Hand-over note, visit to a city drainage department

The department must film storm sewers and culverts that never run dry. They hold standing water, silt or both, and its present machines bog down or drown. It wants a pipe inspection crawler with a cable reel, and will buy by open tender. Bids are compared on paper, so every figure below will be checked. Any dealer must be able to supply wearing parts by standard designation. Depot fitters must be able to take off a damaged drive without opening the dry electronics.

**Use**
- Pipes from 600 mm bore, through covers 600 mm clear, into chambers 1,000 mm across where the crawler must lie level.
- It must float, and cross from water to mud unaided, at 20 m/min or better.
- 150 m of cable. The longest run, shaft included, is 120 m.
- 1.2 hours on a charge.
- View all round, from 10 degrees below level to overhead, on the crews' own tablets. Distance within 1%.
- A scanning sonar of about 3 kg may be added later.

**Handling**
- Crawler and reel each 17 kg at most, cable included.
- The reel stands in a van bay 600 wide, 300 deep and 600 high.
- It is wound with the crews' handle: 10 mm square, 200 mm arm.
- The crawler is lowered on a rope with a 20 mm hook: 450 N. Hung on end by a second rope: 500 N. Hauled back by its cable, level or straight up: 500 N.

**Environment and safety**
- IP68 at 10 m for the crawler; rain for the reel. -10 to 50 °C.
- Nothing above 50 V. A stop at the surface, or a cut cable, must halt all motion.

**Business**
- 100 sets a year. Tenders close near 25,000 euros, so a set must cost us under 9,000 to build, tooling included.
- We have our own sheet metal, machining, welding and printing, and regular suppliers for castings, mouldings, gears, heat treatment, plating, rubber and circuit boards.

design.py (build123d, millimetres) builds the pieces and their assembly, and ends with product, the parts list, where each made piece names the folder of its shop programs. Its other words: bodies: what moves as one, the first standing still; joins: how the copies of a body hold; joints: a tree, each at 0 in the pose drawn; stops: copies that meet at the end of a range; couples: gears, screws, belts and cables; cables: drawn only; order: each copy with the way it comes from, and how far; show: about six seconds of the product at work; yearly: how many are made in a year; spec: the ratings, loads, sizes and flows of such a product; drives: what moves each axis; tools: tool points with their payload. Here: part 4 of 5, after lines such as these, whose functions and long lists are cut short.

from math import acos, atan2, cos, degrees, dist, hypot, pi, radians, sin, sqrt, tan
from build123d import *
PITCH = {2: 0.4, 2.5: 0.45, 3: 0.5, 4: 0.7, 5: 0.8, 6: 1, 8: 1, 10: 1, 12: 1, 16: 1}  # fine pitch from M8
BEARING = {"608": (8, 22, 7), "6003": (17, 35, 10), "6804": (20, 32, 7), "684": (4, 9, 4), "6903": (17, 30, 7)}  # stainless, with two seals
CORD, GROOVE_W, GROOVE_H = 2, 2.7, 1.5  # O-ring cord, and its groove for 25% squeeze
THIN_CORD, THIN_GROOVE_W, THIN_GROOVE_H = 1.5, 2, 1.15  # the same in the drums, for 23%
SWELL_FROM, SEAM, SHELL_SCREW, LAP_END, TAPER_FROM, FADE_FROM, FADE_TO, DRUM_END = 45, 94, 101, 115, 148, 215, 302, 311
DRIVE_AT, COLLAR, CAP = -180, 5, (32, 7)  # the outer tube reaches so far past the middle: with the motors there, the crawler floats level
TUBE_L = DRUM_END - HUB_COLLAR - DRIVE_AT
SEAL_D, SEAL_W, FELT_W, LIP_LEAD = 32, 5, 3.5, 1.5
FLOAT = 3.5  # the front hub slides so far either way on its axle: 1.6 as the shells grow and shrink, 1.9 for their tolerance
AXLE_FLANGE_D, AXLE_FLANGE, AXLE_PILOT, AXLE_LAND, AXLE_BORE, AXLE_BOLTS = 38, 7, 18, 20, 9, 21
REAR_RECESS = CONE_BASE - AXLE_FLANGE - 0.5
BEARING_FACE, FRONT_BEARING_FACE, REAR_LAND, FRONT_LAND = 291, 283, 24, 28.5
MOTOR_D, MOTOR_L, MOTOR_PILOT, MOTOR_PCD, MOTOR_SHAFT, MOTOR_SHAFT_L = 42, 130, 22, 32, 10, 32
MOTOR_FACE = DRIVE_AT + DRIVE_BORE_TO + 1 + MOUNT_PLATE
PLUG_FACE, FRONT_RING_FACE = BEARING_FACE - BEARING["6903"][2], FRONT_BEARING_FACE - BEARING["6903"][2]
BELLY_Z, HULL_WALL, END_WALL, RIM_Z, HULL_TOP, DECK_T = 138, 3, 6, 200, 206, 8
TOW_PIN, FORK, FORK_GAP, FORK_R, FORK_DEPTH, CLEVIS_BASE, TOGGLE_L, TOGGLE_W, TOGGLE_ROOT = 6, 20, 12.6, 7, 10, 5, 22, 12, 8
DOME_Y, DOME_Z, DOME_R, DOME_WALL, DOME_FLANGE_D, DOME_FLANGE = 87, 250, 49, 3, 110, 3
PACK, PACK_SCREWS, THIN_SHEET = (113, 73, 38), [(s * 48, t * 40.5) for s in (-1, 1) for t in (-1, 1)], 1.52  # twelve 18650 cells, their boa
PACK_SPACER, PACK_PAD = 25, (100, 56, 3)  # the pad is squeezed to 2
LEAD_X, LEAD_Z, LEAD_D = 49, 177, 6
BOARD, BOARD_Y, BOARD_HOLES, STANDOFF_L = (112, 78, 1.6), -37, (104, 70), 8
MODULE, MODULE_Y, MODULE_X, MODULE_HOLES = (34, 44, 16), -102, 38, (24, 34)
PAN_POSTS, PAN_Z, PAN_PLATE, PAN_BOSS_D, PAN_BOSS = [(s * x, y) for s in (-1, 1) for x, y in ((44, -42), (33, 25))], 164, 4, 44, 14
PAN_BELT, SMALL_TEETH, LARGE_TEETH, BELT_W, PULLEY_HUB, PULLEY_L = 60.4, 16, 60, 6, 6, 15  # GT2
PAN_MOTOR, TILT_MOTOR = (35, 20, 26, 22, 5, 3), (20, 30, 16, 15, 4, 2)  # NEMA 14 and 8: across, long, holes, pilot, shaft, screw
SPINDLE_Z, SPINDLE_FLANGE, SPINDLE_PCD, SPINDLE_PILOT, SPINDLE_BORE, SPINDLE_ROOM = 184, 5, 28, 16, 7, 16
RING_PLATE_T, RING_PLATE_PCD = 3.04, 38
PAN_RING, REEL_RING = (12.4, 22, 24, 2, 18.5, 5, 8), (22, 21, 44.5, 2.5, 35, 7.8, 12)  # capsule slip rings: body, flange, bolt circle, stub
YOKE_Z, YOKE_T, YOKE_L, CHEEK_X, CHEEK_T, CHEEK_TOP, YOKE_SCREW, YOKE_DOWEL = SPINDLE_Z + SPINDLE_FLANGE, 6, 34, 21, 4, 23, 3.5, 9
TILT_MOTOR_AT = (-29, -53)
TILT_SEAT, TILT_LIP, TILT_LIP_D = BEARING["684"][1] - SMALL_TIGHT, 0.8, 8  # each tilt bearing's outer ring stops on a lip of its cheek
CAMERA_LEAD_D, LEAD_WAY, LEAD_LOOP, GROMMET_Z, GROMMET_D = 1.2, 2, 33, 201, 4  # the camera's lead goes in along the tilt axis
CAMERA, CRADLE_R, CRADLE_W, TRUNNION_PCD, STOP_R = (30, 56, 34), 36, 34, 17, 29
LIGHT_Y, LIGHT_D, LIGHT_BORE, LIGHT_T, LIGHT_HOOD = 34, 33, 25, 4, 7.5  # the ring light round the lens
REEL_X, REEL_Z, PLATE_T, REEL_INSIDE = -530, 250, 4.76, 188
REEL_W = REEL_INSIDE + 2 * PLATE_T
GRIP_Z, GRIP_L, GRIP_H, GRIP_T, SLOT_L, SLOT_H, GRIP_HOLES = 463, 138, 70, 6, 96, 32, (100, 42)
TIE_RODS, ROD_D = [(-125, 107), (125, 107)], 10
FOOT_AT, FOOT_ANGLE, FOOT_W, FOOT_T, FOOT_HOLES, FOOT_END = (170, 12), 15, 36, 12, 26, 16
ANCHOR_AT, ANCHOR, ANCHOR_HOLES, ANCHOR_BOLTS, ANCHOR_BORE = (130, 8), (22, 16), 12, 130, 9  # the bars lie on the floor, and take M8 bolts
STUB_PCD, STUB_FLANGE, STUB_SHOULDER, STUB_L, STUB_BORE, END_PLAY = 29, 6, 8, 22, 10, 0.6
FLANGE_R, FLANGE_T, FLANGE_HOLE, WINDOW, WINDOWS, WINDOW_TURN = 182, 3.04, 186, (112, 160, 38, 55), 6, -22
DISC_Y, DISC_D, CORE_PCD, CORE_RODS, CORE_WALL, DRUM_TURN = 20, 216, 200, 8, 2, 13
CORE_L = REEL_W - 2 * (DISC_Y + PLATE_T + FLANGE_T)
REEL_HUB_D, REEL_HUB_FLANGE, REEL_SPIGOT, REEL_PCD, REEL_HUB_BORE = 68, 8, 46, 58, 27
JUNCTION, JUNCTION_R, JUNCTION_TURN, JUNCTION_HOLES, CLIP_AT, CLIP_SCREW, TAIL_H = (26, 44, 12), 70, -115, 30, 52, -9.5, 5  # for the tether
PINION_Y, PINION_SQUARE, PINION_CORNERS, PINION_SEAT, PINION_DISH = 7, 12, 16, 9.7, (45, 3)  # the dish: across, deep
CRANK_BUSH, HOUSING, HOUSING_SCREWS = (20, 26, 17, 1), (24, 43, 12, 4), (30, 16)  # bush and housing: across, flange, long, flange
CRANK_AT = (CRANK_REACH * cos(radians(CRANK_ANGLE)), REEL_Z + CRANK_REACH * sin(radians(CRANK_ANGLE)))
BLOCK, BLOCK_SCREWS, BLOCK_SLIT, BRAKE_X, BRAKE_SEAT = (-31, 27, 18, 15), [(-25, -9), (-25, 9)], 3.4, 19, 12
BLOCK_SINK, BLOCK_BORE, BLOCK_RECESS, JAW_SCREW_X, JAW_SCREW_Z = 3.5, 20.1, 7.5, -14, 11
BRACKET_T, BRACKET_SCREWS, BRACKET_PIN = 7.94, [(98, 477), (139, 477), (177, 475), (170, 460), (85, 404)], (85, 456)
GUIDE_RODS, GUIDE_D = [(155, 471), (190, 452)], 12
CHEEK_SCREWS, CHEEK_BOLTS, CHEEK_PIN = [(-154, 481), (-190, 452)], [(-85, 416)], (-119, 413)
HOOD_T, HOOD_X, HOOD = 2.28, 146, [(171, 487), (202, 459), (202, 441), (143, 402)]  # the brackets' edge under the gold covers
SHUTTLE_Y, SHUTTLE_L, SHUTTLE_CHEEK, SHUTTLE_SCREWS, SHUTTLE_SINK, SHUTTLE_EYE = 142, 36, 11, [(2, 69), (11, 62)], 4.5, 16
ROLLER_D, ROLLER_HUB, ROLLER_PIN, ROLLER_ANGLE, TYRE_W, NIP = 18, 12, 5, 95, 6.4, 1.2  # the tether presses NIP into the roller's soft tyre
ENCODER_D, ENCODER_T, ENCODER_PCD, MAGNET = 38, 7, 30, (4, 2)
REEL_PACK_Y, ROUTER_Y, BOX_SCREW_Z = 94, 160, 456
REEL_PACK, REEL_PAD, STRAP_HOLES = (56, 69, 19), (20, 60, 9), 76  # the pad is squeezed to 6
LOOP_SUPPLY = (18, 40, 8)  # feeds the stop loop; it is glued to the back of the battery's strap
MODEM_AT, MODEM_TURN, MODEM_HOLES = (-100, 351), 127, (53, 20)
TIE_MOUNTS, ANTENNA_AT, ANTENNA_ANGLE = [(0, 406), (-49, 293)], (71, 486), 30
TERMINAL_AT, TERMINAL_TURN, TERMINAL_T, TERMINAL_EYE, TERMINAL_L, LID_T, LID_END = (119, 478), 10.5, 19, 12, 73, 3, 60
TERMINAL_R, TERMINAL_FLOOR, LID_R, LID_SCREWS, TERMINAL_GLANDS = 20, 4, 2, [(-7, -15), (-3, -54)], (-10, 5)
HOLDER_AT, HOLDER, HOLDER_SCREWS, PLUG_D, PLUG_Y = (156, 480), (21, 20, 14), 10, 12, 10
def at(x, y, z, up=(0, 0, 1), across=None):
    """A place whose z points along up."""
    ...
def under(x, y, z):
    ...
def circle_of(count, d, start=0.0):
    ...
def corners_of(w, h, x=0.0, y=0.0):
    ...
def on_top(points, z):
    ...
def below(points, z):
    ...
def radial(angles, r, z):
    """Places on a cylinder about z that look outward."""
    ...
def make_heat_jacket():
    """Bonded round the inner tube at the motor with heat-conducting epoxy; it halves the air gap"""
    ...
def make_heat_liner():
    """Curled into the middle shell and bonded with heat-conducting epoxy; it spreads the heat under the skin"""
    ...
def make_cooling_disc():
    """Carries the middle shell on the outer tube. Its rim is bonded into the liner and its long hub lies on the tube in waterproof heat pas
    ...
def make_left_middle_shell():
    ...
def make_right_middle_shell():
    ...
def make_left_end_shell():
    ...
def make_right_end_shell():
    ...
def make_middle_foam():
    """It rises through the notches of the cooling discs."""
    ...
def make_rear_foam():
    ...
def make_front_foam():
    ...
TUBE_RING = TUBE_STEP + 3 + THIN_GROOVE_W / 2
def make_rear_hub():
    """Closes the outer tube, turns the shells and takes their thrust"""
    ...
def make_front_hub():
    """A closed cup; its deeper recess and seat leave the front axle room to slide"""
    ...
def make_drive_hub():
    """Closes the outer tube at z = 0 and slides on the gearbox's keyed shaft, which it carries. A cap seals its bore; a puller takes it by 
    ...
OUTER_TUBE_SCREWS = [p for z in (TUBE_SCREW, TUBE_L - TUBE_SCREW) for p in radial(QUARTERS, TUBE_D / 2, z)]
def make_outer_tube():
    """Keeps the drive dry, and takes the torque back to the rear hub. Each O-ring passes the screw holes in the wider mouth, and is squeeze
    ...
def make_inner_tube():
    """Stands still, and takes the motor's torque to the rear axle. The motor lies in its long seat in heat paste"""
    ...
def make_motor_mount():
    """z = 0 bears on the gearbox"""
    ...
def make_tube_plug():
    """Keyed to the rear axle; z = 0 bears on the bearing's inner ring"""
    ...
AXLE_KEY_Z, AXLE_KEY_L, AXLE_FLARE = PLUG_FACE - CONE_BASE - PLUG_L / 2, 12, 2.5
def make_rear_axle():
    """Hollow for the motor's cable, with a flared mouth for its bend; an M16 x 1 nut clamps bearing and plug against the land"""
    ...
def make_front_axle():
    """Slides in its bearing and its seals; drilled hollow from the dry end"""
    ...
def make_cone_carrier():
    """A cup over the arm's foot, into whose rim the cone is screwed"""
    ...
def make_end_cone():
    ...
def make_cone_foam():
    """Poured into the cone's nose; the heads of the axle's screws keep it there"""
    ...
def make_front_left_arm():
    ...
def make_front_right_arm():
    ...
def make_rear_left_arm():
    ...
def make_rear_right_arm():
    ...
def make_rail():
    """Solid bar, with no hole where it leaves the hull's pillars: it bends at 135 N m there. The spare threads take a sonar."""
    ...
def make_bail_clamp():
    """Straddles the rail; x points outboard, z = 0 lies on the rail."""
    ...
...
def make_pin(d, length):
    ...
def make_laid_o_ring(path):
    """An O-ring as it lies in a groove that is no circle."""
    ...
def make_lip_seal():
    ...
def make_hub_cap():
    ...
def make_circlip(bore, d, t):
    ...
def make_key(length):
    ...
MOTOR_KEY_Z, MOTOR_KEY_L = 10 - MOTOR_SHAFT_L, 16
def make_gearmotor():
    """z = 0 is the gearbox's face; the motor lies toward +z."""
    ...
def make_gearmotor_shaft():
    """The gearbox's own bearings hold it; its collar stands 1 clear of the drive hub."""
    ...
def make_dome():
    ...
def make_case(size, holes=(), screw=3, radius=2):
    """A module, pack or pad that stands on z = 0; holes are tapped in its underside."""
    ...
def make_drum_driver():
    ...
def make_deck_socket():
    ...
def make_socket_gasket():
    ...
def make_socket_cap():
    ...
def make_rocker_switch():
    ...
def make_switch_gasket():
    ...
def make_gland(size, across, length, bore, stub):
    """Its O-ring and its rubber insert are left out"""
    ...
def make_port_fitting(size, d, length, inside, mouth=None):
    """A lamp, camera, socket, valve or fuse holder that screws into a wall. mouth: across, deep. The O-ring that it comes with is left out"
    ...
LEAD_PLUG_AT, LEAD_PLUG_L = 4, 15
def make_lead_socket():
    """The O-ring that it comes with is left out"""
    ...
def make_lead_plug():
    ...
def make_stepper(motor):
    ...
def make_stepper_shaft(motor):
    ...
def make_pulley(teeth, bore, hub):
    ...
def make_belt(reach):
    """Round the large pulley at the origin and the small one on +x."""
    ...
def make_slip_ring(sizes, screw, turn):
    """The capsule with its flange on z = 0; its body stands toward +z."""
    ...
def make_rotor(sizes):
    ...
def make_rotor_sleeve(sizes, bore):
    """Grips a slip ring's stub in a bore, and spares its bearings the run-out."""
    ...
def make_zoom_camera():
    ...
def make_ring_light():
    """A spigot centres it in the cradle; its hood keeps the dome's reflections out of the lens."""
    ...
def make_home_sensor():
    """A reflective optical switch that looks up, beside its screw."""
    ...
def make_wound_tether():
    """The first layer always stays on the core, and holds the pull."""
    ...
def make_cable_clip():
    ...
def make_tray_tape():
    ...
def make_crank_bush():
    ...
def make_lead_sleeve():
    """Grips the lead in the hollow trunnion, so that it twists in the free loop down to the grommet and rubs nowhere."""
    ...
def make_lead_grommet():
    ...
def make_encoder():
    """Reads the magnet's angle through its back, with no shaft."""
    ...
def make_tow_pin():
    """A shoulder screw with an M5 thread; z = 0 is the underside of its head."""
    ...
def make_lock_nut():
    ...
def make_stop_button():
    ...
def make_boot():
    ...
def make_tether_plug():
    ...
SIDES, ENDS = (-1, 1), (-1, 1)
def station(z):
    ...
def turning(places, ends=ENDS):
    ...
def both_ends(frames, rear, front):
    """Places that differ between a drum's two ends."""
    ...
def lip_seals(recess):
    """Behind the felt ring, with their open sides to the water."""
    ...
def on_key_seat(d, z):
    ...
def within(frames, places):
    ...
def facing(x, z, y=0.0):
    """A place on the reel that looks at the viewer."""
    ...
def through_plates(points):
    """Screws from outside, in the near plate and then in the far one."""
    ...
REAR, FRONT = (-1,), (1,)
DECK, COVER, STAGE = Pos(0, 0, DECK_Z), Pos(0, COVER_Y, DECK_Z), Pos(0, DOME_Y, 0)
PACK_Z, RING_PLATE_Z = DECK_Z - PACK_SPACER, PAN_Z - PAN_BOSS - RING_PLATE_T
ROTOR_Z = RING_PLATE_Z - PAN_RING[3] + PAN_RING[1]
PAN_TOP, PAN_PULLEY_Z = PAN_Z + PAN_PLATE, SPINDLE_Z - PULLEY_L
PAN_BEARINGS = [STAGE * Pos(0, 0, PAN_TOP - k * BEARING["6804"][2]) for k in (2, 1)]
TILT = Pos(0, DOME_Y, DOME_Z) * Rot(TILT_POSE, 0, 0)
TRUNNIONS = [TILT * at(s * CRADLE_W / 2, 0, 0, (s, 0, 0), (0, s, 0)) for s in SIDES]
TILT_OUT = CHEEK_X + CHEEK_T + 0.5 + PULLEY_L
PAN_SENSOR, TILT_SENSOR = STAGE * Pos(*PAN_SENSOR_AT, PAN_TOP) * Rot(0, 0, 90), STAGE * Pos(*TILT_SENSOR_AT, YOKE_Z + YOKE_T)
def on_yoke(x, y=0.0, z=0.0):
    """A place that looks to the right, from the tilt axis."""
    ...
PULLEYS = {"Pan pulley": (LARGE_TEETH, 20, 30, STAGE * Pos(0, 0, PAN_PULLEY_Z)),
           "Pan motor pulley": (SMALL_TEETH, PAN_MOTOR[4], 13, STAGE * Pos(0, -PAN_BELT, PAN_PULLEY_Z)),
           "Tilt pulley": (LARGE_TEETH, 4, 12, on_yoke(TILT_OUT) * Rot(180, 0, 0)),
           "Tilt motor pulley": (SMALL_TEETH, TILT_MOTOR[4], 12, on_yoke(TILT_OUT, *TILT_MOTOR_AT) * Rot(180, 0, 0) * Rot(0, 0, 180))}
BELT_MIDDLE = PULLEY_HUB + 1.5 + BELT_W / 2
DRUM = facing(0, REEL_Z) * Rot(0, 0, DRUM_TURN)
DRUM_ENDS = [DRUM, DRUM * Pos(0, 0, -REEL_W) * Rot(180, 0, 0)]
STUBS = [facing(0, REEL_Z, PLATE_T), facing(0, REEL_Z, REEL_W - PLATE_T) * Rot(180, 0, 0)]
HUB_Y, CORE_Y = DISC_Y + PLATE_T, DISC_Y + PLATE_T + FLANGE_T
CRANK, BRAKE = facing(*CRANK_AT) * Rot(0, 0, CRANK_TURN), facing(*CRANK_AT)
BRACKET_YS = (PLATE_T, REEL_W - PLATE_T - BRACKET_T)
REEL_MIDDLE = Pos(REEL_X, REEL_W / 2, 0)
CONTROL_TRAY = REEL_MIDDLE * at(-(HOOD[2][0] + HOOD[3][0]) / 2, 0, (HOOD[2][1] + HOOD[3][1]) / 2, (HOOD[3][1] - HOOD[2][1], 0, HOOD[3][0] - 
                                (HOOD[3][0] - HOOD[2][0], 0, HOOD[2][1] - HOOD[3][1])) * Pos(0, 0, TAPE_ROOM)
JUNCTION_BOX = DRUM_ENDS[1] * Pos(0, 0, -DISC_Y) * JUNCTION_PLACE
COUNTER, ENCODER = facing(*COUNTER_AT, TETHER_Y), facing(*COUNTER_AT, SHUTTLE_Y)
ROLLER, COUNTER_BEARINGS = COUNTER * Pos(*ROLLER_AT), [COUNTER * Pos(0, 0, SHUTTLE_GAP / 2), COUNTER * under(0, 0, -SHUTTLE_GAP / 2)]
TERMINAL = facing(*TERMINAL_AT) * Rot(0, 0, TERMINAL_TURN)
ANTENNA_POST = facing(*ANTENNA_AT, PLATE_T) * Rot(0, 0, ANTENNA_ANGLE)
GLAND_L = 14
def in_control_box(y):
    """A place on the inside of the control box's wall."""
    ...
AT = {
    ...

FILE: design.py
    "Outer tube": turning(station(DRIVE_AT), REAR), "Outer tube screw, thread lock": turning(within(station(DRIVE_AT), OUTER_TUBE_SCREWS), REAR),
    "Tube seal": turning([Pos(0, 0, DRIVE_AT + z) for z in (TUBE_RING, TUBE_L - TUBE_RING)], REAR),
    "Rear hub": turning(station(DRUM_END), REAR), "Front hub": turning(station(DRUM_END), FRONT),
    "Felt ring": both_ends(turning, station(REAR_RECESS), station(REAR_RECESS - FLOAT)), "Lip seal": both_ends(turning, lip_seals(REAR_RECESS), lip_seals(REAR_RECESS - FLOAT)),
    "Drum bearing outer ring": both_ends(turning, station(PLUG_FACE), station(FRONT_RING_FACE)),
    "Hub circlip": both_ends(turning, [under(0, 0, BEARING_FACE)], [under(0, 0, FRONT_BEARING_FACE)]),
    "Drive hub": turning(station(DRIVE_AT), REAR), "Hub cap": turning(station(DRIVE_AT - COLLAR), REAR),
    "Gearmotor shaft": turning(station(MOTOR_FACE), REAR), "Gearmotor key": turning([on_key_seat(MOTOR_SHAFT, MOTOR_FACE + MOTOR_KEY_Z)], REAR),
    # pan stage
    "Pan base": [STAGE * Pos(0, 0, PAN_Z)], "Pan base screw": within([STAGE], on_top(PAN_POSTS, PAN_TOP)),
    "Pan motor": [STAGE * Pos(0, -PAN_BELT, PAN_Z)], "Pan motor shaft": [STAGE * Pos(0, -PAN_BELT, PAN_Z)],
    "Pan motor washer": within([STAGE], on_top(PAN_MOTOR_SCREWS, PAN_TOP)), "Pan motor screw": within([STAGE], on_top(PAN_MOTOR_SCREWS, PAN_TOP + 0.5)),
    "Pan bearing outer ring": PAN_BEARINGS, "Pan bearing inner ring": PAN_BEARINGS, "Pan circlip": PAN_BEARINGS[:1], "Pan spacer": [STAGE * Pos(0, 0, PAN_TOP)],
    "Pan spindle": [STAGE * Pos(0, 0, SPINDLE_Z)], **{name: [p[3]] for name, p in PULLEYS.items()},
    "Pulley set screw": [place * radial([0], bore / 2 + 4, PULLEY_HUB / 2)[0] for _, bore, _, place in PULLEYS.values()],
    "Pan belt": [STAGE * Pos(0, 0, PAN_PULLEY_Z + BELT_MIDDLE) * Rot(0, 0, -90)],
    "Slip ring plate": [STAGE * Pos(0, 0, RING_PLATE_Z)], "Ring plate screw": within([STAGE], below(circle_of(3, RING_PLATE_PCD, 90), RING_PLATE_Z)),
    "Pan slip ring": [STAGE * Pos(0, 0, RING_PLATE_Z - PAN_RING[3])], "Pan slip ring rotor": [STAGE * Pos(0, 0, ROTOR_Z)], "Pan rotor sleeve": [STAGE * Pos(0, 0, SPINDLE_Z - SPINDLE_ROOM)],
    "Pan slip ring screw": within([STAGE], below(circle_of(3, PAN_RING[4], 90), RING_PLATE_Z - PAN_RING[3])),
    "Pan home sensor": [PAN_SENSOR], "Tilt home sensor": [TILT_SENSOR], "Sensor screw": within([PAN_SENSOR, TILT_SENSOR], station(2)),
    # tilt stage
    "Yoke base": [STAGE * Pos(0, 0, YOKE_Z)], "Yoke screw": within([STAGE], on_top(circle_of(4, SPINDLE_PCD, 45), YOKE_Z + YOKE_T)),
    "Stop cheek": [on_yoke(-CHEEK_X - CHEEK_T / 2)], "Motor cheek": [on_yoke(CHEEK_X + CHEEK_T / 2)], "Tilt stop pin": [on_yoke(-CHEEK_X - CHEEK_T - 1, 0, -STOP_R)],
    "Cheek dowel": within([STAGE * Pos(0, 0, YOKE_Z)], within(YOKE_DOWELS, station(-CHEEK_T))),
    "Cheek screw": [at(s * (CHEEK_X + CHEEK_T), DOME_Y + t * YOKE_SCREW, YOKE_Z + YOKE_T / 2, (s, 0, 0)) for s in SIDES for t in (-1, 1)],
    **{f"Tilt bearing {ring} ring": [on_yoke(TILT_LIP - CHEEK_X - CHEEK_T), on_yoke(CHEEK_X - TILT_LIP)] for ring in ("outer", "inner")},
    "Tilt motor": [on_yoke(CHEEK_X, *TILT_MOTOR_AT)], "Tilt motor shaft": [on_yoke(CHEEK_X, *TILT_MOTOR_AT)],
    "Tilt motor washer": [on_yoke(CHEEK_X + CHEEK_T, *p) for p in TILT_MOTOR_SCREWS], "Tilt motor screw": [on_yoke(CHEEK_X + CHEEK_T + 0.3, *p) for p in TILT_MOTOR_SCREWS],
    "Tilt belt": [on_yoke(TILT_OUT - BELT_MIDDLE) * Rot(0, 0, degrees(atan2(*TILT_MOTOR_AT[::-1])))],
    "Camera cradle": [TILT], "Zoom camera": [TILT], "Ring light": [TILT * at(0, LIGHT_Y, 0, (0, 1, 0))],
    "Lead grommet": [on_yoke(-CHEEK_X - CHEEK_T / 2, 0, GROMMET_Z - DOME_Z)], "Lead trunnion": TRUNNIONS[:1], "Lead sleeve": TRUNNIONS[:1],
    "Trunnion": TRUNNIONS[1:], "Trunnion screw": within(TRUNNIONS, on_top(circle_of(3, TRUNNION_PCD, 90), 2)),
    "Camera shroud": [Pos(0, DOME_Y, DOME_Z)], "Shroud screw": [at(s * (CHEEK_X + CHEEK_T / 2), DOME_Y, DOME_Z + CHEEK_TOP + 2) for s in SIDES],
    # reel frame
    "Near plate": [facing(0, 0)], "Far plate": [facing(0, 0, REEL_W - PLATE_T)],
    "Front surround": [facing(0, GRIP_Z, y) for y in (0, REEL_W - PLATE_T)], "Back surround": [facing(0, GRIP_Z, y) * Rot(180, 0, 0) for y in (PLATE_T, REEL_W)],
    "Surround screw": [facing(*p, y - GRIP_T) for y in (0, REEL_W - PLATE_T) for p in GRIP_SCREWS],
    "Foot beam": [REEL_MIDDLE * Rot(0, 0, 90 - 90 * s) * Pos(FOOT_AT[0], 0, FOOT_AT[1]) * Rot(0, -FOOT_ANGLE, 0) for s in SIDES],
    "Anchor bar": [REEL_MIDDLE * Pos(s * ANCHOR_AT[0], 0, ANCHOR_AT[1]) for s in SIDES],

    "Tie rod": [facing(*p, PLATE_T) for p in TIE_RODS], "Frame screw": through_plates(FRAME_M4 + CHEEK_SCREWS),
    "Bracket screw": through_plates(FRAME_M5), "Small bracket screw": through_plates([BRACKET_PIN, CHEEK_PIN]),
    "Stub axle": STUBS, "Stub screw": through_plates(STUB_SCREWS),
    "Reel bearing inner ring": within(DRUM_ENDS, station(-PLATE_T - STUB_SHOULDER - BEARING["6003"][2])),
    "Reel slip ring rotor": [DRUM * Pos(0, 0, -HUB_Y - REEL_HUB_FLANGE)], "Reel rotor sleeve": [STUBS[0] * Pos(0, 0, -STUB_L)],
    # reel drum
    "Reel flange": [DRUM * Pos(0, 0, -y) for y in (HUB_Y, CORE_Y + CORE_L)], "Hub disc": [DRUM * Pos(0, 0, -DISC_Y)], "Far hub disc": [DRUM_ENDS[1] * Pos(0, 0, -DISC_Y)],
    "Reel hub": within(DRUM_ENDS, station(-HUB_Y)),
    "Reel bearing outer ring": within(DRUM_ENDS, station(-PLATE_T - STUB_SHOULDER - BEARING["6003"][2])),
    "Core rod": within([DRUM], on_top(circle_of(CORE_RODS, CORE_PCD), -CORE_Y)), "Core screw": within(DRUM_ENDS, on_top(circle_of(CORE_RODS, CORE_PCD), -DISC_Y)),
    "Reel core": [DRUM * Pos(0, 0, -CORE_Y) * Rot(0, 0, WINDOW_TURN)], "Wound tether": [DRUM * Pos(0, 0, -CORE_Y)], "Drum gear": [DRUM * Pos(0, 0, -DISC_Y)],
    "Gear screw": within([DRUM], below(circle_of(4, REEL_PCD), -HUB_Y - REEL_HUB_FLANGE)), "Reel hub screw": within(DRUM_ENDS[1:], below(circle_of(4, REEL_PCD), -HUB_Y - REEL_HUB_FLANGE)),
    "Junction box": [JUNCTION_BOX], "Junction box screw": within([JUNCTION_BOX], below(JUNCTION_SCREWS, -PLATE_T)),
    "Tether clip": [JUNCTION_BOX * Pos(0, CLIP_AT, 0)], "Tether clip screw": [JUNCTION_BOX * Pos(CLIP_SCREW, CLIP_AT, 1.5)],
    "Reel slip ring": [DRUM * under(0, 0, -HUB_Y - REEL_HUB_FLANGE)],
    "Reel slip ring screw": within([DRUM], below(circle_of(3, REEL_RING[4], 15), -HUB_Y - REEL_HUB_FLANGE - REEL_RING[3])),
    # crank socket and brake
    "Socket shaft": [CRANK], "Pinion": [CRANK * Pos(0, 0, -PINION_Y)], "Pinion circlip": [CRANK * Pos(0, 0, -PINION_Y - PINION_SEAT)],
    "Crank housing": [facing(*CRANK_AT, PLATE_T)], "Housing screw": within([BRAKE], on_top(corners_of(*HOUSING_SCREWS), 0)),
    "Crank bush": [facing(*CRANK_AT, PLATE_T + HOUSING[3] + CRANK_BUSH[3])], "Brake block": [BRAKE], "Block screw": within([BRAKE], on_top(BLOCK_SCREWS, BLOCK[3] - BLOCK_SINK)),
    "Brake screw": [BRAKE * at(BRAKE_X, BRAKE_SEAT, BLOCK[3] / 2, (0, 1, 0))], "Jaw screw": [BRAKE * at(JAW_SCREW_X, BLOCK[2], JAW_SCREW_Z, (0, 1, 0))],
    # guide and counter
    "Guide bracket": [facing(0, 0, y) for y in BRACKET_YS], "Guide rod": [facing(*p, PLATE_T + 0.2) for p in GUIDE_RODS], "Guide cover": [REEL_MIDDLE],
    "Cover screw": within([REEL_MIDDLE], cover_screws(GUIDE_COVER_SEATS + CONTROL_COVER_SEATS)),
    "Shuttle": [COUNTER * Pos(0, 0, SHUTTLE_GAP / 2)], "Shuttle cheek": [COUNTER * Pos(0, 0, -SHUTTLE_GAP / 2)],
    "Shuttle screw": within([COUNTER], below(SHUTTLE_SCREWS, SHUTTLE_SINK - SHUTTLE_L / 2)), "Encoder": [ENCODER], "Encoder screw": within([ENCODER], on_top(ENCODER_SCREWS, ENCODER_T)),
    "Counter wheel": [COUNTER], "Counter magnet": [COUNTER * Pos(0, 0, WHEEL_END - MAGNET[1])], "Counter bearing outer ring": COUNTER_BEARINGS, "Counter bearing inner ring": COUNTER_BEARINGS,
    "Pinch roller": [ROLLER], "Roller tyre": [ROLLER], "Roller pin": [ROLLER * Pos(0, 0, -12)],
    # control box
    "Control cheek": [facing(0, 0, y) for y in BRACKET_YS], "Control cover": [REEL_MIDDLE], "Control tray": [CONTROL_TRAY],
    "Tray tape": [CONTROL_TRAY], "Control tray screw": within([CONTROL_TRAY], on_top(TRAY_SCREWS, HOOD_T)),
    "Reel switch": [REEL_MIDDLE * REEL_SWITCH_PORT], "Reel switch nut": [REEL_MIDDLE * REEL_SWITCH_PORT * under(0, 0, -HOOD_T)],
    "Box gland": [REEL_MIDDLE * BOX_GLAND_PORT], "Box gland nut": [REEL_MIDDLE * BOX_GLAND_PORT * under(0, 0, -HOOD_T)],
    "Stop button": [REEL_MIDDLE * STOP_PORT], "Stop button nut": [REEL_MIDDLE * STOP_PORT * under(0, 0, -HOOD_T)],
    "Charging socket": [REEL_MIDDLE * JACK_PORT], "Charging socket nut": [REEL_MIDDLE * JACK_PORT * under(0, 0, -HOOD_T)],
    "Fuse holder": [REEL_MIDDLE * FUSE_PORT], "Fuse holder nut": [REEL_MIDDLE * FUSE_PORT * under(0, 0, -HOOD_T)],
    "Strap spacer": within([in_control_box(REEL_PACK_Y)], on_top(STRAP_SCREWS, 0)), "Battery strap": [in_control_box(REEL_PACK_Y) * Pos(0, 0, PACK_SPACER)],
    "Strap screw": within([in_control_box(REEL_PACK_Y)], on_top(STRAP_SCREWS, PACK_SPACER + HOOD_T)), "Strap pad": [in_control_box(REEL_PACK_Y) * under(0, 0, PACK_SPACER)],
    "Reel battery": [in_control_box(REEL_PACK_Y)], "Loop supply": [in_control_box(REEL_PACK_Y) * Pos(0, 0, PACK_SPACER + HOOD_T)], "Wi-Fi router": [in_control_box(ROUTER_Y)], "Box screw": within([REEL_MIDDLE], BOX_SCREWS),
    "Reel modem": [facing(*MODEM_AT, PLATE_T) * Rot(0, 0, MODEM_TURN) * Rot(180, 0, 0)], "Modem screw": [facing(*p) for p in MODEM_SCREWS],
    "Tie mount": [facing(*p, PLATE_T) * Rot(180, 0, 0) for p in TIE_MOUNTS], "Tie mount screw": [facing(*p) for p in TIE_MOUNTS],
    "Antenna post": [ANTENNA_POST], "Antenna post screw": [facing(*ANTENNA_AT)], "Antenna": [ANTENNA_POST * radial([0], 6, -19)[0]],
    # the tether's end, parked on the near plate
    "Terminal body": [TERMINAL], "Terminal potting": [TERMINAL], "Terminal lid": [TERMINAL * Pos(0, 0, TERMINAL_T)], "Lid screw": within([TERMINAL], on_top(LID_SCREWS, TERMINAL_T + LID_T)),
    "Plug lead gland": [TERMINAL * TERMINAL_PORTS[0]], "Tether gland": [TERMINAL * TERMINAL_PORTS[1]], "Strain relief boot": [TERMINAL * TERMINAL_PORTS[1] * Pos(0, 0, GLAND_L)],
    "Plug holder": [facing(*HOLDER_AT)], "Holder screw": [facing(*p, -2) for p in HOLDER_HOLES],
    "Tether plug": [Pos(REEL_X + HOLDER_AT[0], -PLUG_Y, HOLDER_AT[1] - HOLDER[1] / 2)],
}


def copies(name, piece):
    return [place * piece for place in AT[name]]


if __name__ == "__main__":
    assembly = Compound(children=[
        *copies("Hull", make_hull()),  # Hull
        *copies("Deck", make_deck()),  # Deck
        *copies("Bezel", make_bezel()),  # Bezel
        *copies("Lifting bow", make_lifting_bow()),  # Lifting bow
        *copies("Wing", make_wing()),  # Wing
        *copies("Battery cover", make_battery_cover()),  # Battery cover
        *copies("Battery plate", make_battery_plate()),  # Battery plate
        *copies("Switch frame", make_switch_frame()),  # Switch frame
        *copies("Board tray", make_board_tray()),  # Board tray
        *copies("Main board", make_main_board()),  # Main board
        *copies("Rail", make_rail()),  # Rail
        *copies("Rear left arm", make_rear_left_arm()),  # Rear left arm
        *copies("Front left arm", make_front_left_arm()),  # Front left arm
        *copies("Rear right arm", make_rear_right_arm()),  # Rear right arm
        *copies("Front right arm", make_front_right_arm()),  # Front right arm
        *copies("Bail clamp", make_bail_clamp()),  # Bail clamp
        *copies("Bail", make_bail()),  # Bail
        *copies("Tow clevis", make_tow_clevis()),  # Tow clevis
        *copies("Tow toggle", make_tow_toggle()),  # Tow toggle
        *copies("End cone", make_end_cone()),  # End cone
        *copies("Cone carrier", make_cone_carrier()),  # Cone carrier
        *copies("Rear axle", make_rear_axle()),  # Rear axle
        *copies("Front axle", make_front_axle()),  # Front axle
        *copies("Tube plug", make_tube_plug()),  # Tube plug
        *copies("Inner tube", make_inner_tube()),  # Inner tube
        *copies("Heat jacket", make_heat_jacket()),  # Heat jacket
        *copies("Motor mount", make_motor_mount()),  # Motor mount
        *copies("Left middle shell", make_left_middle_shell()),  # Left middle shell
        *copies("Right middle shell", make_right_middle_shell()),  # Right middle shell
        *copies("Left end shell", make_left_end_shell()),  # Left end shell
        *copies("Right end shell", make_right_end_shell()),  # Right end shell
        *copies("Outer tube", make_outer_tube()),  # Outer tube
        *copies("Cooling disc", make_cooling_disc()),  # Cooling disc
        *copies("Heat liner", make_heat_liner()),  # Heat liner
        *copies("Rear hub", make_rear_hub()),  # Rear hub
        *copies("Front hub", make_front_hub()),  # Front hub
        *copies("Drive hub", make_drive_hub()),  # Drive hub
        *copies("Pan base", make_pan_base()),  # Pan base
        *copies("Slip ring plate", make_slip_ring_plate()),  # Slip ring plate
        *copies("Pan spindle", make_pan_spindle()),  # Pan spindle
        *copies("Yoke base", make_yoke_base()),  # Yoke base
        *copies("Stop cheek", make_stop_cheek()),  # Stop cheek
        *copies("Motor cheek", make_motor_cheek()),  # Motor cheek
        *copies("Camera cradle", make_camera_cradle()),  # Camera cradle
        *copies("Trunnion", make_trunnion()),  # Trunnion
        *copies("Lead trunnion", make_lead_trunnion()),  # Lead trunnion
        *copies("Camera shroud", make_camera_shroud()),  # Camera shroud
        *copies("Near plate", make_near_plate()),  # Near plate
        *copies("Far plate", make_far_plate()),  # Far plate
        *copies("Front surround", make_front_surround()),  # Front surround
        *copies("Back surround", make_back_surround()),  # Back surround
        *copies("Foot beam", make_foot_beam()),  # Foot beam
        *copies("Anchor bar", make_anchor_bar()),  # Anchor bar
        *copies("Tie rod", make_tie_rod()),  # Tie rod
        *copies("Stub axle", make_stub_axle()),  # Stub axle
        *copies("Reel flange", make_reel_flange()),  # Reel flange
        *copies("Hub disc", make_hub_disc()),  # Hub disc
        *copies("Far hub disc", make_far_hub_disc()),  # Far hub disc
        *copies("Reel hub", make_reel_hub()),  # Reel hub
        *copies("Core rod", make_core_rod()),  # Core rod
        *copies("Reel core", make_reel_core()),  # Reel core
        *copies("Drum gear", make_drum_gear()),  # Drum gear
        *copies("Socket shaft", make_socket_shaft()),  # Socket shaft
        *copies("Crank housing", make_crank_housing()),  # Crank housing
        *copies("Pinion", make_pinion()),  # Pinion
        *copies("Brake block", make_brake_block()),  # Brake block
        *copies("Guide bracket", make_guide_bracket()),  # Guide bracket
        *copies("Guide cover", make_guide_cover()),  # Guide cover
        *copies("Shuttle", make_shuttle()),  # Shuttle
        *copies("Shuttle cheek", make_shuttle_cheek()),  # Shuttle cheek
        *copies("Counter wheel", make_counter_wheel()),  # Counter wheel
        *copies("Pinch roller", make_pinch_roller()),  # Pinch roller
        *copies("Control cheek", make_control_cheek()),  # Control cheek
        *copies("Control cover", make_control_cover()),  # Control cover
        *copies("Control tray", make_control_tray()),  # Control tray
        *copies("Battery strap", make_battery_strap()),  # Battery strap
        *copies("Antenna post", make_antenna_post()),  # Antenna post
        *copies("Terminal body", make_terminal_body()),  # Terminal body
        *copies("Terminal lid", make_terminal_lid()),  # Terminal lid
        *copies("Plug holder", make_plug_holder()),  # Plug holder
        *copies("Drum bearing inner ring", make_inner_ring("6903")),  # Drum bearing inner ring
        *copies("Drum bearing outer ring", make_outer_ring("6903")),  # Drum bearing outer ring
        *copies("Pan bearing inner ring", make_inner_ring("6804")),  # Pan bearing inner ring
        *copies("Pan bearing outer ring", make_outer_ring("6804")),  # Pan bearing outer ring
        *copies("Tilt bearing inner ring", make_inner_ring("684")),  # Tilt bearing inner ring
        *copies("Tilt bearing outer ring", make_outer_ring("684")),  # Tilt bearing outer ring
        *copies("Reel bearing inner ring", make_inner_ring("6003")),  # Reel bearing inner ring
        *copies("Reel bearing outer ring", make_outer_ring("6003")),  # Reel bearing outer ring
        *copies("Counter bearing inner ring", make_inner_ring("608")),  # Counter bearing inner ring
        *copies("Counter bearing outer ring", make_outer_ring("608")),  # Counter bearing outer ring
        *copies("Dome seal", make_o_ring(97, CORD)),  # Dome seal
        *copies("Bezel seal", make_o_ring(136, CORD)),  # Bezel seal
        *copies("Axle seal", make_o_ring(18, THIN_CORD)),  # Axle seal
        *copies("Tube seal", make_o_ring(45, THIN_CORD)),  # Tube seal
        *copies("Deck seal", make_laid_o_ring(deck_seal_path())),  # Deck seal
        *copies("Hatch seal", make_laid_o_ring(hatch_seal_path())),  # Hatch seal
        *copies("Lip seal", make_lip_seal()),  # Lip seal
        *copies("Felt ring", make_ring(AXLE_LAND - 0.4, SEAL_D + 0.4, -FELT_W, 0)),  # Felt ring
        *copies("Hub cap", make_hub_cap()),  # Hub cap
        *copies("Dome", make_dome()),  # Dome
        *copies("Cover pin", make_pin(3, 24)),  # Cover pin
        *copies("Tilt stop pin", make_pin(3, 8)),  # Tilt stop pin
        *copies("Cheek dowel", make_pin(2, 8)),  # Cheek dowel
        *copies("Roller pin", make_pin(ROLLER_PIN, 24)),  # Roller pin
        *copies("Standoff", make_ring(3, 4.2, 0, STANDOFF_L)),  # Standoff
        *copies("Shell insert", make_ring(3, 4, -5.7, 0)),  # Shell insert
        *copies("Shell end insert", make_ring(3, 4, -5.7, 0)),  # Shell end insert
        *copies("Axle nut", make_nut(16, 24, 8)),  # Axle nut
        *copies("Tow pin", make_tow_pin()),  # Tow pin
        *copies("Tow pin nut", make_lock_nut()),  # Tow pin nut
        *copies("Thumb screw", make_thumb_screw(20)),  # Thumb screw
        *copies("Brake screw", make_thumb_screw(25)),  # Brake screw
        *copies("Battery pad", make_case(PACK_PAD)),  # Battery pad
        *copies("Battery spacer", make_ring(3.2, 6, 0, PACK_SPACER)),  # Battery spacer
        *copies("Socket gasket", make_socket_gasket()),  # Socket gasket
        *copies("Switch gasket", make_switch_gasket()),  # Switch gasket
        *copies("Pan motor washer", make_ring(3.2, 7, 0, 0.5)),  # Pan motor washer
        *copies("Tilt motor washer", make_ring(2.2, 5, 0, 0.3)),  # Tilt motor washer
        *copies("Battery pack", make_case(PACK, radius=1)),  # Battery pack
        *copies("Deck socket", make_deck_socket()),  # Deck socket
        *copies("Socket cap", make_socket_cap()),  # Socket cap
        *copies("Rocker switch", make_rocker_switch()),  # Rocker switch
        *copies("Lead gland", make_gland(10, 12, GLAND_L, LEAD_D, 8)),  # Lead gland
        *copies("Lead plug", make_lead_plug()),  # Lead plug
        *copies("Lead socket", make_lead_socket()),  # Lead socket
        *copies("Plug lead gland", make_gland(8, 9.5, GLAND_L - 2, 3.5, 6.5)),  # Plug lead gland
        *copies("Tether gland", make_gland(12, 14.5, GLAND_L, 9, 6.5)),  # Tether gland
        *copies("Strain relief boot", make_boot()),  # Strain relief boot
        *copies("Lamp", make_port_fitting(12, 20, 10, END_WALL)),  # Lamp
        *copies("Rear camera", make_port_fitting(16, 24, 14, 16)),  # Rear camera
        *copies("Tether socket", make_port_fitting(12, 16, 12, END_WALL, (PLUG_D + 0.1, 10))),  # Tether socket
        *copies("Vacuum valve", make_port_fitting(8, 12, 12, END_WALL)),  # Vacuum valve
        *copies("Relief valve", make_port_fitting(12, 16, 12, END_WALL)),  # Relief valve
        *copies("Drum driver", make_drum_driver()),  # Drum driver
        *copies("Crawler modem", make_case(MODULE, corners_of(*MODULE_HOLES))),  # Crawler modem
        *copies("Gearmotor", make_gearmotor()),  # Gearmotor
        *copies("Gearmotor shaft", make_gearmotor_shaft()),  # Gearmotor shaft
        *copies("Gearmotor key", make_key(MOTOR_KEY_L)),  # Gearmotor key
        *copies("Axle key", make_key(AXLE_KEY_L)),  # Axle key
        *copies("Hub circlip", make_circlip(25.4, 31.4, 1.2)),  # Hub circlip
        *copies("Pan circlip", make_circlip(19, 23.6, 1.2)),  # Pan circlip
        *copies("Pinion circlip", make_circlip(11.5, 15.1, 1)),  # Pinion circlip
        *copies("Middle foam", make_middle_foam()),  # Middle foam
        *copies("Rear foam", make_rear_foam()),  # Rear foam
        *copies("Front foam", make_front_foam()),  # Front foam
        *copies("Cone foam", make_cone_foam()),  # Cone foam
        *copies("Pan motor", make_stepper(PAN_MOTOR)),  # Pan motor
        *copies("Pan motor shaft", make_stepper_shaft(PAN_MOTOR)),  # Pan motor shaft
        *copies("Tilt motor", make_stepper(TILT_MOTOR)),  # Tilt motor
        *copies("Tilt motor shaft", make_stepper_shaft(TILT_MOTOR)),  # Tilt motor shaft
        *copies("Pan pulley", make_pulley(*PULLEYS["Pan pulley"][:3])),  # Pan pulley
        *copies("Pan motor pulley", make_pulley(*PULLEYS["Pan motor pulley"][:3])),  # Pan motor pulley
        *copies("Tilt pulley", make_pulley(*PULLEYS["Tilt pulley"][:3])),  # Tilt pulley
        *copies("Tilt motor pulley", make_pulley(*PULLEYS["Tilt motor pulley"][:3])),  # Tilt motor pulley
        *copies("Pan belt", make_belt(PAN_BELT)),  # Pan belt
        *copies("Tilt belt", make_belt(hypot(*TILT_MOTOR_AT))),  # Tilt belt
        *copies("Pan spacer", make_ring(20.1, 23.6, 0, 1)),  # Pan spacer
        *copies("Pan slip ring", make_slip_ring(PAN_RING, 2, 90)),  # Pan slip ring
        *copies("Pan slip ring rotor", make_rotor(PAN_RING)),  # Pan slip ring rotor
        *copies("Pan rotor sleeve", make_rotor_sleeve(PAN_RING, SPINDLE_BORE)),  # Pan rotor sleeve
        *copies("Reel slip ring", make_slip_ring(REEL_RING, 3, -15)),  # Reel slip ring
        *copies("Reel slip ring rotor", make_rotor(REEL_RING)),  # Reel slip ring rotor
        *copies("Reel rotor sleeve", make_rotor_sleeve(REEL_RING, STUB_BORE)),  # Reel rotor sleeve
        *copies("Crank bush", make_crank_bush()),  # Crank bush
        *copies("Roller tyre", make_ring(ROLLER_HUB - 1.4, ROLLER_D, -TYRE_W / 2, TYRE_W / 2)),  # Roller tyre
        *copies("Pan home sensor", make_home_sensor()),  # Pan home sensor
        *copies("Tilt home sensor", make_home_sensor()),  # Tilt home sensor
        *copies("Zoom camera", make_zoom_camera()),  # Zoom camera
        *copies("Ring light", make_ring_light()),  # Ring light
        *copies("Lead grommet", make_lead_grommet()),  # Lead grommet
        *copies("Lead sleeve", make_lead_sleeve()),  # Lead sleeve
        *copies("Wound tether", make_wound_tether()),  # Wound tether
        *copies("Junction box", make_case(JUNCTION, JUNCTION_SCREWS, radius=3)),  # Junction box
        *copies("Tether clip", make_cable_clip()),  # Tether clip
        *copies("Guide rod", make_round([(0, 0), (GUIDE_D / 2, 0, -0.5), (GUIDE_D / 2, 0.4 - REEL_INSIDE, -0.5), (0, 0.4 - REEL_INSIDE)])),  # Guide rod
        *copies("Encoder", make_encoder()),  # Encoder
        *copies("Counter magnet", make_pin(*MAGNET)),  # Counter magnet
        *copies("Stop button", make_stop_button()),  # Stop button
        *copies("Stop button nut", make_ring(16, 19, 0, 3)),  # Stop button nut
        *copies("Charging socket", make_port_fitting(8, 11, 3, 14)),  # Charging socket
        *copies("Charging socket nut", make_ring(8, 11, 0, 2)),  # Charging socket nut
        *copies("Reel battery", make_case(REEL_PACK, radius=3)),  # Reel battery
        *copies("Strap pad", make_case(REEL_PAD)),  # Strap pad
        *copies("Loop supply", make_case(LOOP_SUPPLY)),  # Loop supply
        *copies("Tray tape", make_tray_tape()),  # Tray tape
        *copies("Strap spacer", make_nut(3, 5, PACK_SPACER)),  # Strap spacer
        *copies("Fuse holder", make_port_fitting(12, 15, 8, 26)),  # Fuse holder
        *copies("Fuse holder nut", make_ring(12, 16, 0, 3)),  # Fuse holder nut
        *copies("Reel switch", make_port_fitting(12, 15, 4, 20)),  # Reel switch
        *copies("Reel switch nut", make_ring(12, 16, 0, 3)),  # Reel switch nut
        *copies("Box gland", make_gland(16, 19, GLAND_L + 4, 9, 7)),  # Box gland
        *copies("Box gland nut", make_ring(16, 19, 0, 3)),  # Box gland nut
        *copies("Wi-Fi router", make_case((37, 48, 18), BOX_HOLES)),  # Wi-Fi router
        *copies("Reel modem", make_case((61, 28, 12), corners_of(*MODEM_HOLES))),  # Reel modem
        *copies("Tie mount", make_case((8, 8, 8), [(0, 0)], 2)),  # Tie mount
        *copies("Antenna", make_round([(0, -6), (3, -6), (3, 0), (4.5, 0), (4.5, 14), (3.8, 44, 2.5), (0, 44)])),  # Antenna
        *copies("Tether plug", make_tether_plug()),  # Tether plug
        *copies("Terminal potting", make_terminal_potting()),  # Terminal potting
        *copies("Deck screw", make_cap_screw(3, 10)),  # Deck screw
        *copies("Pan base screw", make_cap_screw(3, 10)),  # Pan base screw
        *copies("Junction box screw", make_cap_screw(3, 10)),  # Junction box screw
        *copies("Battery screw", make_cap_screw(3, 35)),  # Battery screw
        *copies("Socket screw", make_cap_screw(3, 8)),  # Socket screw
        *copies("Switch screw", make_cap_screw(3, 8)),  # Switch screw
        *copies("Tray screw", make_cap_screw(3, 8)),  # Tray screw
        *copies("Pan motor screw", make_cap_screw(3, 8)),  # Pan motor screw
        *copies("Reel slip ring screw", make_cap_screw(3, 8)),  # Reel slip ring screw
        *copies("Board screw", make_cap_screw(3, 6)),  # Board screw
        *copies("Module screw", make_cap_screw(3, 6)),  # Module screw
        *copies("Rail screw", make_cap_screw(5, 25)),  # Rail screw
        *copies("Clevis screw", make_cap_screw(5, 14)),  # Clevis screw
        *copies("Arm top screw", make_cap_screw(4, 16)),  # Arm top screw
        *copies("Bail screw", make_cap_screw(4, 16)),  # Bail screw
        *copies("Block screw", make_cap_screw(4, 16)),  # Block screw
        *copies("Jaw screw", make_cap_screw(3, 35)),  # Jaw screw
        *copies("Axle screw", make_cap_screw(4, 25)),  # Axle screw
        *copies("Pan slip ring screw", make_cap_screw(2, 5)),  # Pan slip ring screw
        *copies("Ring plate screw", make_cap_screw(2, 8)),  # Ring plate screw
        *copies("Tilt motor screw", make_cap_screw(2, 8)),  # Tilt motor screw
        *copies("Sensor screw", make_cap_screw(2, 6)),  # Sensor screw
        *copies("Shroud screw", make_cap_screw(2, 6)),  # Shroud screw
        *copies("Cheek screw", make_cap_screw(2.5, 10)),  # Cheek screw
        *copies("Reel hub screw", make_cap_screw(4, 14)),  # Reel hub screw
        *copies("Shuttle screw", make_cap_screw(4, 20)),  # Shuttle screw
        *copies("Bezel screw", make_flat_screw(3, 14)),  # Bezel screw
        *copies("Bow screw", make_flat_screw(4, 16)),  # Bow screw
        *copies("Clamp screw", make_flat_screw(4, 16)),  # Clamp screw
        *copies("Gearmotor screw", make_flat_screw(4, 16)),  # Gearmotor screw
        *copies("Surround screw", make_flat_screw(4, 16)),  # Surround screw
        *copies("Core screw", make_flat_screw(4, 16)),  # Core screw
        *copies("Cone screw", make_flat_screw(3, 10)),  # Cone screw
        *copies("Yoke screw", make_flat_screw(3, 10)),  # Yoke screw
        *copies("Modem screw", make_flat_screw(3, 10)),  # Modem screw
        *copies("Shell screw", make_flat_screw(3, 8)),  # Shell screw
        *copies("Lid screw", make_flat_screw(3, 8)),  # Lid screw
        *copies("Housing screw", make_flat_screw(3, 8)),  # Housing screw
        *copies("Shell end screw, thread lock", make_flat_screw(3, 10)),  # Shell end screw, thread lock
        *copies("Frame screw", make_flat_screw(4, 12)),  # Frame screw
        *copies("Stub screw", make_flat_screw(4, 10)),  # Stub screw

        *copies("Gear screw", make_cap_screw(4, 20)),  # Gear screw
        *copies("Trunnion screw", make_flat_screw(2, 8)),  # Trunnion screw
        *copies("Small bracket screw", make_flat_screw(2, 10)),  # Small bracket screw
        *copies("Tie mount screw", make_flat_screw(2, 10)),  # Tie mount screw
        *copies("Bracket screw", make_flat_screw(5, 12)),  # Bracket screw
        *copies("Antenna post screw", make_flat_screw(5, 12)),  # Antenna post screw
        *copies("Encoder screw", make_flat_screw(3, 14)),  # Encoder screw
        *copies("Wing screw", make_button_screw(4, 10)),  # Wing screw
        *copies("Tether clip screw", make_button_screw(4, 6)),  # Tether clip screw
        *copies("Arm side screw", make_button_screw(3, 20)),  # Arm side screw
        *copies("Inner tube screw, thread lock", make_flat_screw(2.5, 6)),  # Inner tube screw, thread lock
        *copies("Outer tube screw, thread lock", make_button_screw(3, 5)),  # Outer tube screw, thread lock
        *copies("Cover screw", make_button_screw(3, 6)),  # Cover screw
        *copies("Control tray screw", make_button_screw(3, 8)),  # Control tray screw
        *copies("Box screw", make_button_screw(3, 6)),  # Box screw
        *copies("Strap screw", make_button_screw(3, 6)),  # Strap screw
        *copies("Holder screw", make_button_screw(3, 6)),  # Holder screw
        *copies("Pulley set screw", make_set_screw(3, 4)),  # Pulley set screw
    ])


# ---- The product

AL, SHEET, STAINLESS, POM, NYLON = "aluminium 6061-T6", "aluminium 5052-H32", "stainless steel 316", "acetal (POM)", "PA12"
GOLD, BLACK, BARE, STEEL = "#e8b012 anodised aluminium", "#202226 anodised aluminium", "aluminium", "stainless steel"
PLASTIC, PAINTED, RUBBER, YELLOW = "#1b1b1d plastic", "#1b1b1d paint", "black rubber", "#efc51c plastic"
GEAR_STEEL, SOFT_SHEET, YELLOW_ZINC = "alloy steel 42CrMo4", "aluminium 1050-H14", "#b79a45 zinc steel"
FOAM = "two-part polyurethane pouring resin for submersible closed-cell buoyancy foam, 80 kg/m3, crush strength 0.7 MPa"


def made(folder, material, finish):
    return {"folder": folder, "material": material, "finish": finish}


def unit(name, finish, grams, material=None, **more):
    return {"bought": name, "finish": finish, "grams": grams, **({"material": material} if material else {}), **more}


def stainless(name, finish=STEEL):
    return {"bought": name, "finish": finish, "material": STAINLESS}


def spot(place, x=0.0, y=0.0, z=0.0):
    return [round(v, 3) for v in (place * Pos(x, y, z)).position]


def way(place, x=0.0, y=0.0, z=1.0):
    return [round(v, 5) for v in (place * Pos(x, y, z)).position - place.position]


def thread(outside, size, pitch, place, length):
    return {"male": outside, "d": size, "pitch": pitch, "from": spot(place), "to": spot(place, z=-length)}


def male(size, length):
    return [thread(True, size, PITCH[size], Pos(), length)]


def female(size, places, length):
    return [thread(False, size, PITCH[size], p, length) for p in places]


def pulley_thread(name):
    _, bore, hub, _ = PULLEYS[name]
    return female(3, radial([0], hub / 2, PULLEY_HUB / 2), (hub - bore) / 2)


PIECES = {
    "Hull": made("hull", AL, GOLD),
    "Deck": made("deck", AL, GOLD),
    "Bezel": made("bezel", AL, GOLD),
    "Lifting bow": made("lifting_bow", AL, GOLD),
    "Wing": made("wing", SHEET, GOLD),
    "Battery cover": made("battery_cover", AL, BLACK),
    "Battery plate": made("battery_plate", SHEET, BARE),
    "Switch frame": made("switch_frame", AL, BLACK),
    "Board tray": made("board_tray", SHEET, BARE),
    "Main board": made("main_board", "FR4", "green plastic"),
    "Rail": made("rail", AL, GOLD),
    "Rear left arm": made("rear_left_arm", AL, GOLD),
    "Front left arm": made("front_left_arm", AL, GOLD),
    "Rear right arm": made("rear_right_arm", AL, GOLD),
    "Front right arm": made("front_right_arm", AL, GOLD),
    "Bail clamp": made("bail_clamp", AL, GOLD),
    "Bail": made("bail", AL, GOLD),
    "Tow clevis": made("tow_clevis", AL, GOLD),
    "Tow toggle": made("tow_toggle", AL, GOLD),
    "End cone": made("end_cone", POM, PLASTIC),
    "Cone carrier": made("cone_carrier", AL, BLACK),
    "Rear axle": made("rear_axle", STAINLESS, STEEL),
    "Front axle": made("front_axle", STAINLESS, STEEL),
    "Tube plug": made("tube_plug", AL, BARE),
    "Inner tube": made("inner_tube", AL, BARE),
    "Heat jacket": made("heat_jacket", SOFT_SHEET, BARE),
    "Motor mount": made("motor_mount", AL, BARE),
    "Left middle shell": made("left_middle_shell", NYLON, PAINTED),
    "Right middle shell": made("right_middle_shell", NYLON, PAINTED),
    "Left end shell": made("left_end_shell", NYLON, PAINTED),
    "Right end shell": made("right_end_shell", NYLON, PAINTED),
    "Outer tube": made("outer_tube", AL, BLACK),
    "Cooling disc": made("cooling_disc", AL, BLACK),
    "Heat liner": {**made("heat_liner", SOFT_SHEET, BARE), "flexible": True},
    "Rear hub": made("rear_hub", AL, BLACK),
    "Front hub": made("front_hub", AL, BLACK),
    "Drive hub": made("drive_hub", AL, BLACK),
    "Pan base": made("pan_base", AL, BLACK),
    "Slip ring plate": made("slip_ring_plate", AL, BARE),
    "Pan spindle": made("pan_spindle", AL, BARE),
    "Yoke base": made("yoke_base", AL, BLACK),
    "Stop cheek": made("stop_cheek", AL, BLACK),
    "Motor cheek": made("motor_cheek", AL, BLACK),
    "Camera cradle": made("camera_cradle", NYLON, PLASTIC),
    "Trunnion": made("trunnion", "stainless steel 303", STEEL),
    "Lead trunnion": made("lead_trunnion", "stainless steel 303", STEEL),
    "Camera shroud": made("camera_shroud", NYLON, PLASTIC),
    "Near plate": made("near_plate", AL, BLACK),
    "Far plate": made("far_plate", AL, BLACK),
    "Front surround": made("front_surround", AL, BLACK),
    "Back surround": made("back_surround", AL, BLACK),
    "Foot beam": made("foot_beam", AL, GOLD),
    "Anchor bar": made("anchor_bar", AL, GOLD),
    "Tie rod": made("tie_rod", AL, GOLD),
    "Stub axle": made("stub_axle", "stainless steel 303", STEEL),
    "Reel flange": made("reel_flange", SHEET, BLACK),
    "Hub disc": made("hub_disc", AL, BLACK),
    "Far hub disc": made("far_hub_disc", AL, BLACK),
    "Reel hub": made("reel_hub", AL, BLACK),
    "Core rod": made("core_rod", AL, BARE),
    "Reel core": made("reel_core", AL, BARE),
    "Drum gear": made("drum_gear", GEAR_STEEL, YELLOW_ZINC),
    "Socket shaft": made("socket_shaft", "stainless steel 420", STEEL),
    "Crank housing": made("crank_housing", "stainless steel 303", STEEL),
    "Pinion": made("pinion", GEAR_STEEL, YELLOW_ZINC),
    "Brake block": made("brake_block", POM, PLASTIC),
    "Guide bracket": made("guide_bracket", AL, BARE),
    "Guide cover": made("guide_cover", SHEET, GOLD),
    "Shuttle": made("shuttle", POM, PLASTIC),
    "Shuttle cheek": made("shuttle_cheek", POM, PLASTIC),
    "Counter wheel": made("counter_wheel", AL, BARE),
    "Pinch roller": made("pinch_roller", POM, PLASTIC),
    "Control cheek": made("control_cheek", AL, BLACK),
    "Control cover": made("control_cover", SHEET, GOLD),
    "Control tray": made("control_tray", SHEET, GOLD),
    "Battery strap": made("battery_strap", SHEET, BARE),
    "Antenna post": made("antenna_post", AL, BLACK),
    "Terminal body": made("terminal_body", AL, BLACK),
    "Terminal lid": made("terminal_lid", AL, BLACK),
    "Plug holder": made("plug_holder", POM, PLASTIC),
    "Drum bearing inner ring": {"bought": "BEARING 6903"},
    "Drum bearing outer ring": {"bought": "BEARING 6903"},
    "Pan bearing inner ring": {"bought": "BEARING 6804"},
    "Pan bearing outer ring": {"bought": "BEARING 6804"},
    "Tilt bearing inner ring": {"bought": "BEARING 684"},
    "Tilt bearing outer ring": {"bought": "BEARING 684"},
    "Reel bearing inner ring": {"bought": "BEARING 6003"},
    "Reel bearing outer ring": {"bought": "BEARING 6003"},
    "Counter bearing inner ring": {"bought": "BEARING 608"},
    "Counter bearing outer ring": {"bought": "BEARING 608"},
    "Dome seal": {"bought": "ORING 97x2"},
    "Bezel seal": {"bought": "ORING 136x2"},
    "Axle seal": {"bought": "ORING 18x1.5"},
    "Tube seal": {"bought": "ORING 45x1.5"},
    "Deck seal": unit("O-ring 262 x 2, NBR", RUBBER, 3, "rubber NBR"),
    "Hatch seal": unit("O-ring 134 x 2, NBR", RUBBER, 2, "rubber NBR"),
    "Lip seal": unit("pressure lip seal 20 x 32 x 5, NBR, 2 bar, stainless spring", RUBBER, 5, "rubber NBR"),
    "Felt ring": unit("greased felt ring 20 x 32 x 3.5, against grit", "grey plastic", 1, "felt"),
    "Hub cap": unit("sealing end cap 32 x 7, NBR", RUBBER, 6, "rubber NBR"),
    "Dome": unit("camera dome 98 mm with flange, hard-coated polycarbonate", "clear", 98, "PC"),
    "Cover pin": stainless("ISO2338 3x24"),
    "Tilt stop pin": stainless("ISO2338 3x8"),
    "Cheek dowel": stainless("ISO2338 2x8"),
    "Roller pin": stainless("ISO2338 5x24"),
    "Standoff": {"bought": "STANDOFF M3x8"},
    "Shell insert": {"bought": "INSERT M3x5.7"},
    "Shell end insert": {"bought": "INSERT M3x5.7"},
    "Axle nut": {"bought": "ISO4035 M16x1"},
    "Tow pin": unit("shoulder screw ISO 7379 6 x 20, M5", STEEL, 8, "stainless steel 316", threads=[thread(True, 5, PITCH[5], Pos(0, 0, -FORK), 9.5)]),
    "Tow pin nut": stainless("ISO7040 M5"),
    "Thumb screw": unit("knurled thumb screw M4 x 20", STEEL, 9, "stainless steel 316", threads=male(4, 20)),
    "Brake screw": unit("knurled thumb screw M4 x 25", STEEL, 9.5, "stainless steel 316", threads=male(4, 25)),
    "Battery pad": unit("closed-cell foam pad 100 x 56 x 3, adhesive on both faces", "grey plastic", 2, "foam"),
    "Battery spacer": unit("plain spacer 3.2 x 6 x 25", BARE, 1.4, "aluminium 6061-T6"),
    "Socket gasket": unit("flat gasket for the socket's flange, 1 mm, NBR", RUBBER, 0.9, "rubber NBR"),
    "Switch gasket": unit("flat panel gasket for the rocker, 1 mm, NBR", RUBBER, 0.5, "rubber NBR"),
    "Pan motor washer": stainless("ISO7089 M3"),
    "Tilt motor washer": stainless("ISO7089 M2"),
    "Battery pack": unit("Li-ion battery pack 6S2P 21.6 V 7 Ah 151 Wh, 20 A, with protection and balancing board and thermistor", "blue plastic", 620),
    "Deck socket": unit("circular socket with square flange, 6 poles of 5 A, IP68", PLASTIC, 22, "PA6-GF30", threads=[thread(True, 22, 1, Pos(0, 0, 17), 11)]),
    "Socket cap": unit("screw cap for the circular socket", "dark grey plastic", 7, "PA6-GF30", threads=[thread(False, 22, 1, Pos(), 10)]),
    "Rocker switch": unit("sealed rocker switch 30 V DC 20 A, IP68", PLASTIC, 18),
    "Lead gland": unit("cable gland M10 x 1 with O-ring, IP68", STEEL, 11, "stainless steel 316", threads=male(10, 8)),
    "Lead plug": unit("cable plug M12 x 1, 3 poles of 15 A and 6 signal poles, keyed, IP68", "#2a46b4 plastic", 10, threads=female(12, [Pos(0, 0, 6)], 6)),
    "Lead socket": unit("bulkhead socket M12 x 1 with O-ring, 3 poles of 15 A and 6 signal poles, keyed, IP68", STEEL, 12,
                        threads=[*male(12, END_WALL), thread(True, 12, 1, Pos(0, 0, LEAD_PLUG_AT + 6), 6)]),
    "Plug lead gland": unit("cable gland M8 x 1 with O-ring, IP68", STEEL, 6, "stainless steel 316", threads=male(8, 6.5)),
    "Tether gland": unit("cable gland M12 x 1 with O-ring, IP68", STEEL, 15, "stainless steel 316", threads=male(12, 6.5)),
    "Strain relief boot": unit("strain relief boot for 6.5 mm cable", RUBBER, 8, "rubber EPDM"),
    "Lamp": unit("sealed LED lamp 12 V 3 W, M12 x 1 with O-ring, IP68", STEEL, 14, threads=male(12, END_WALL)),
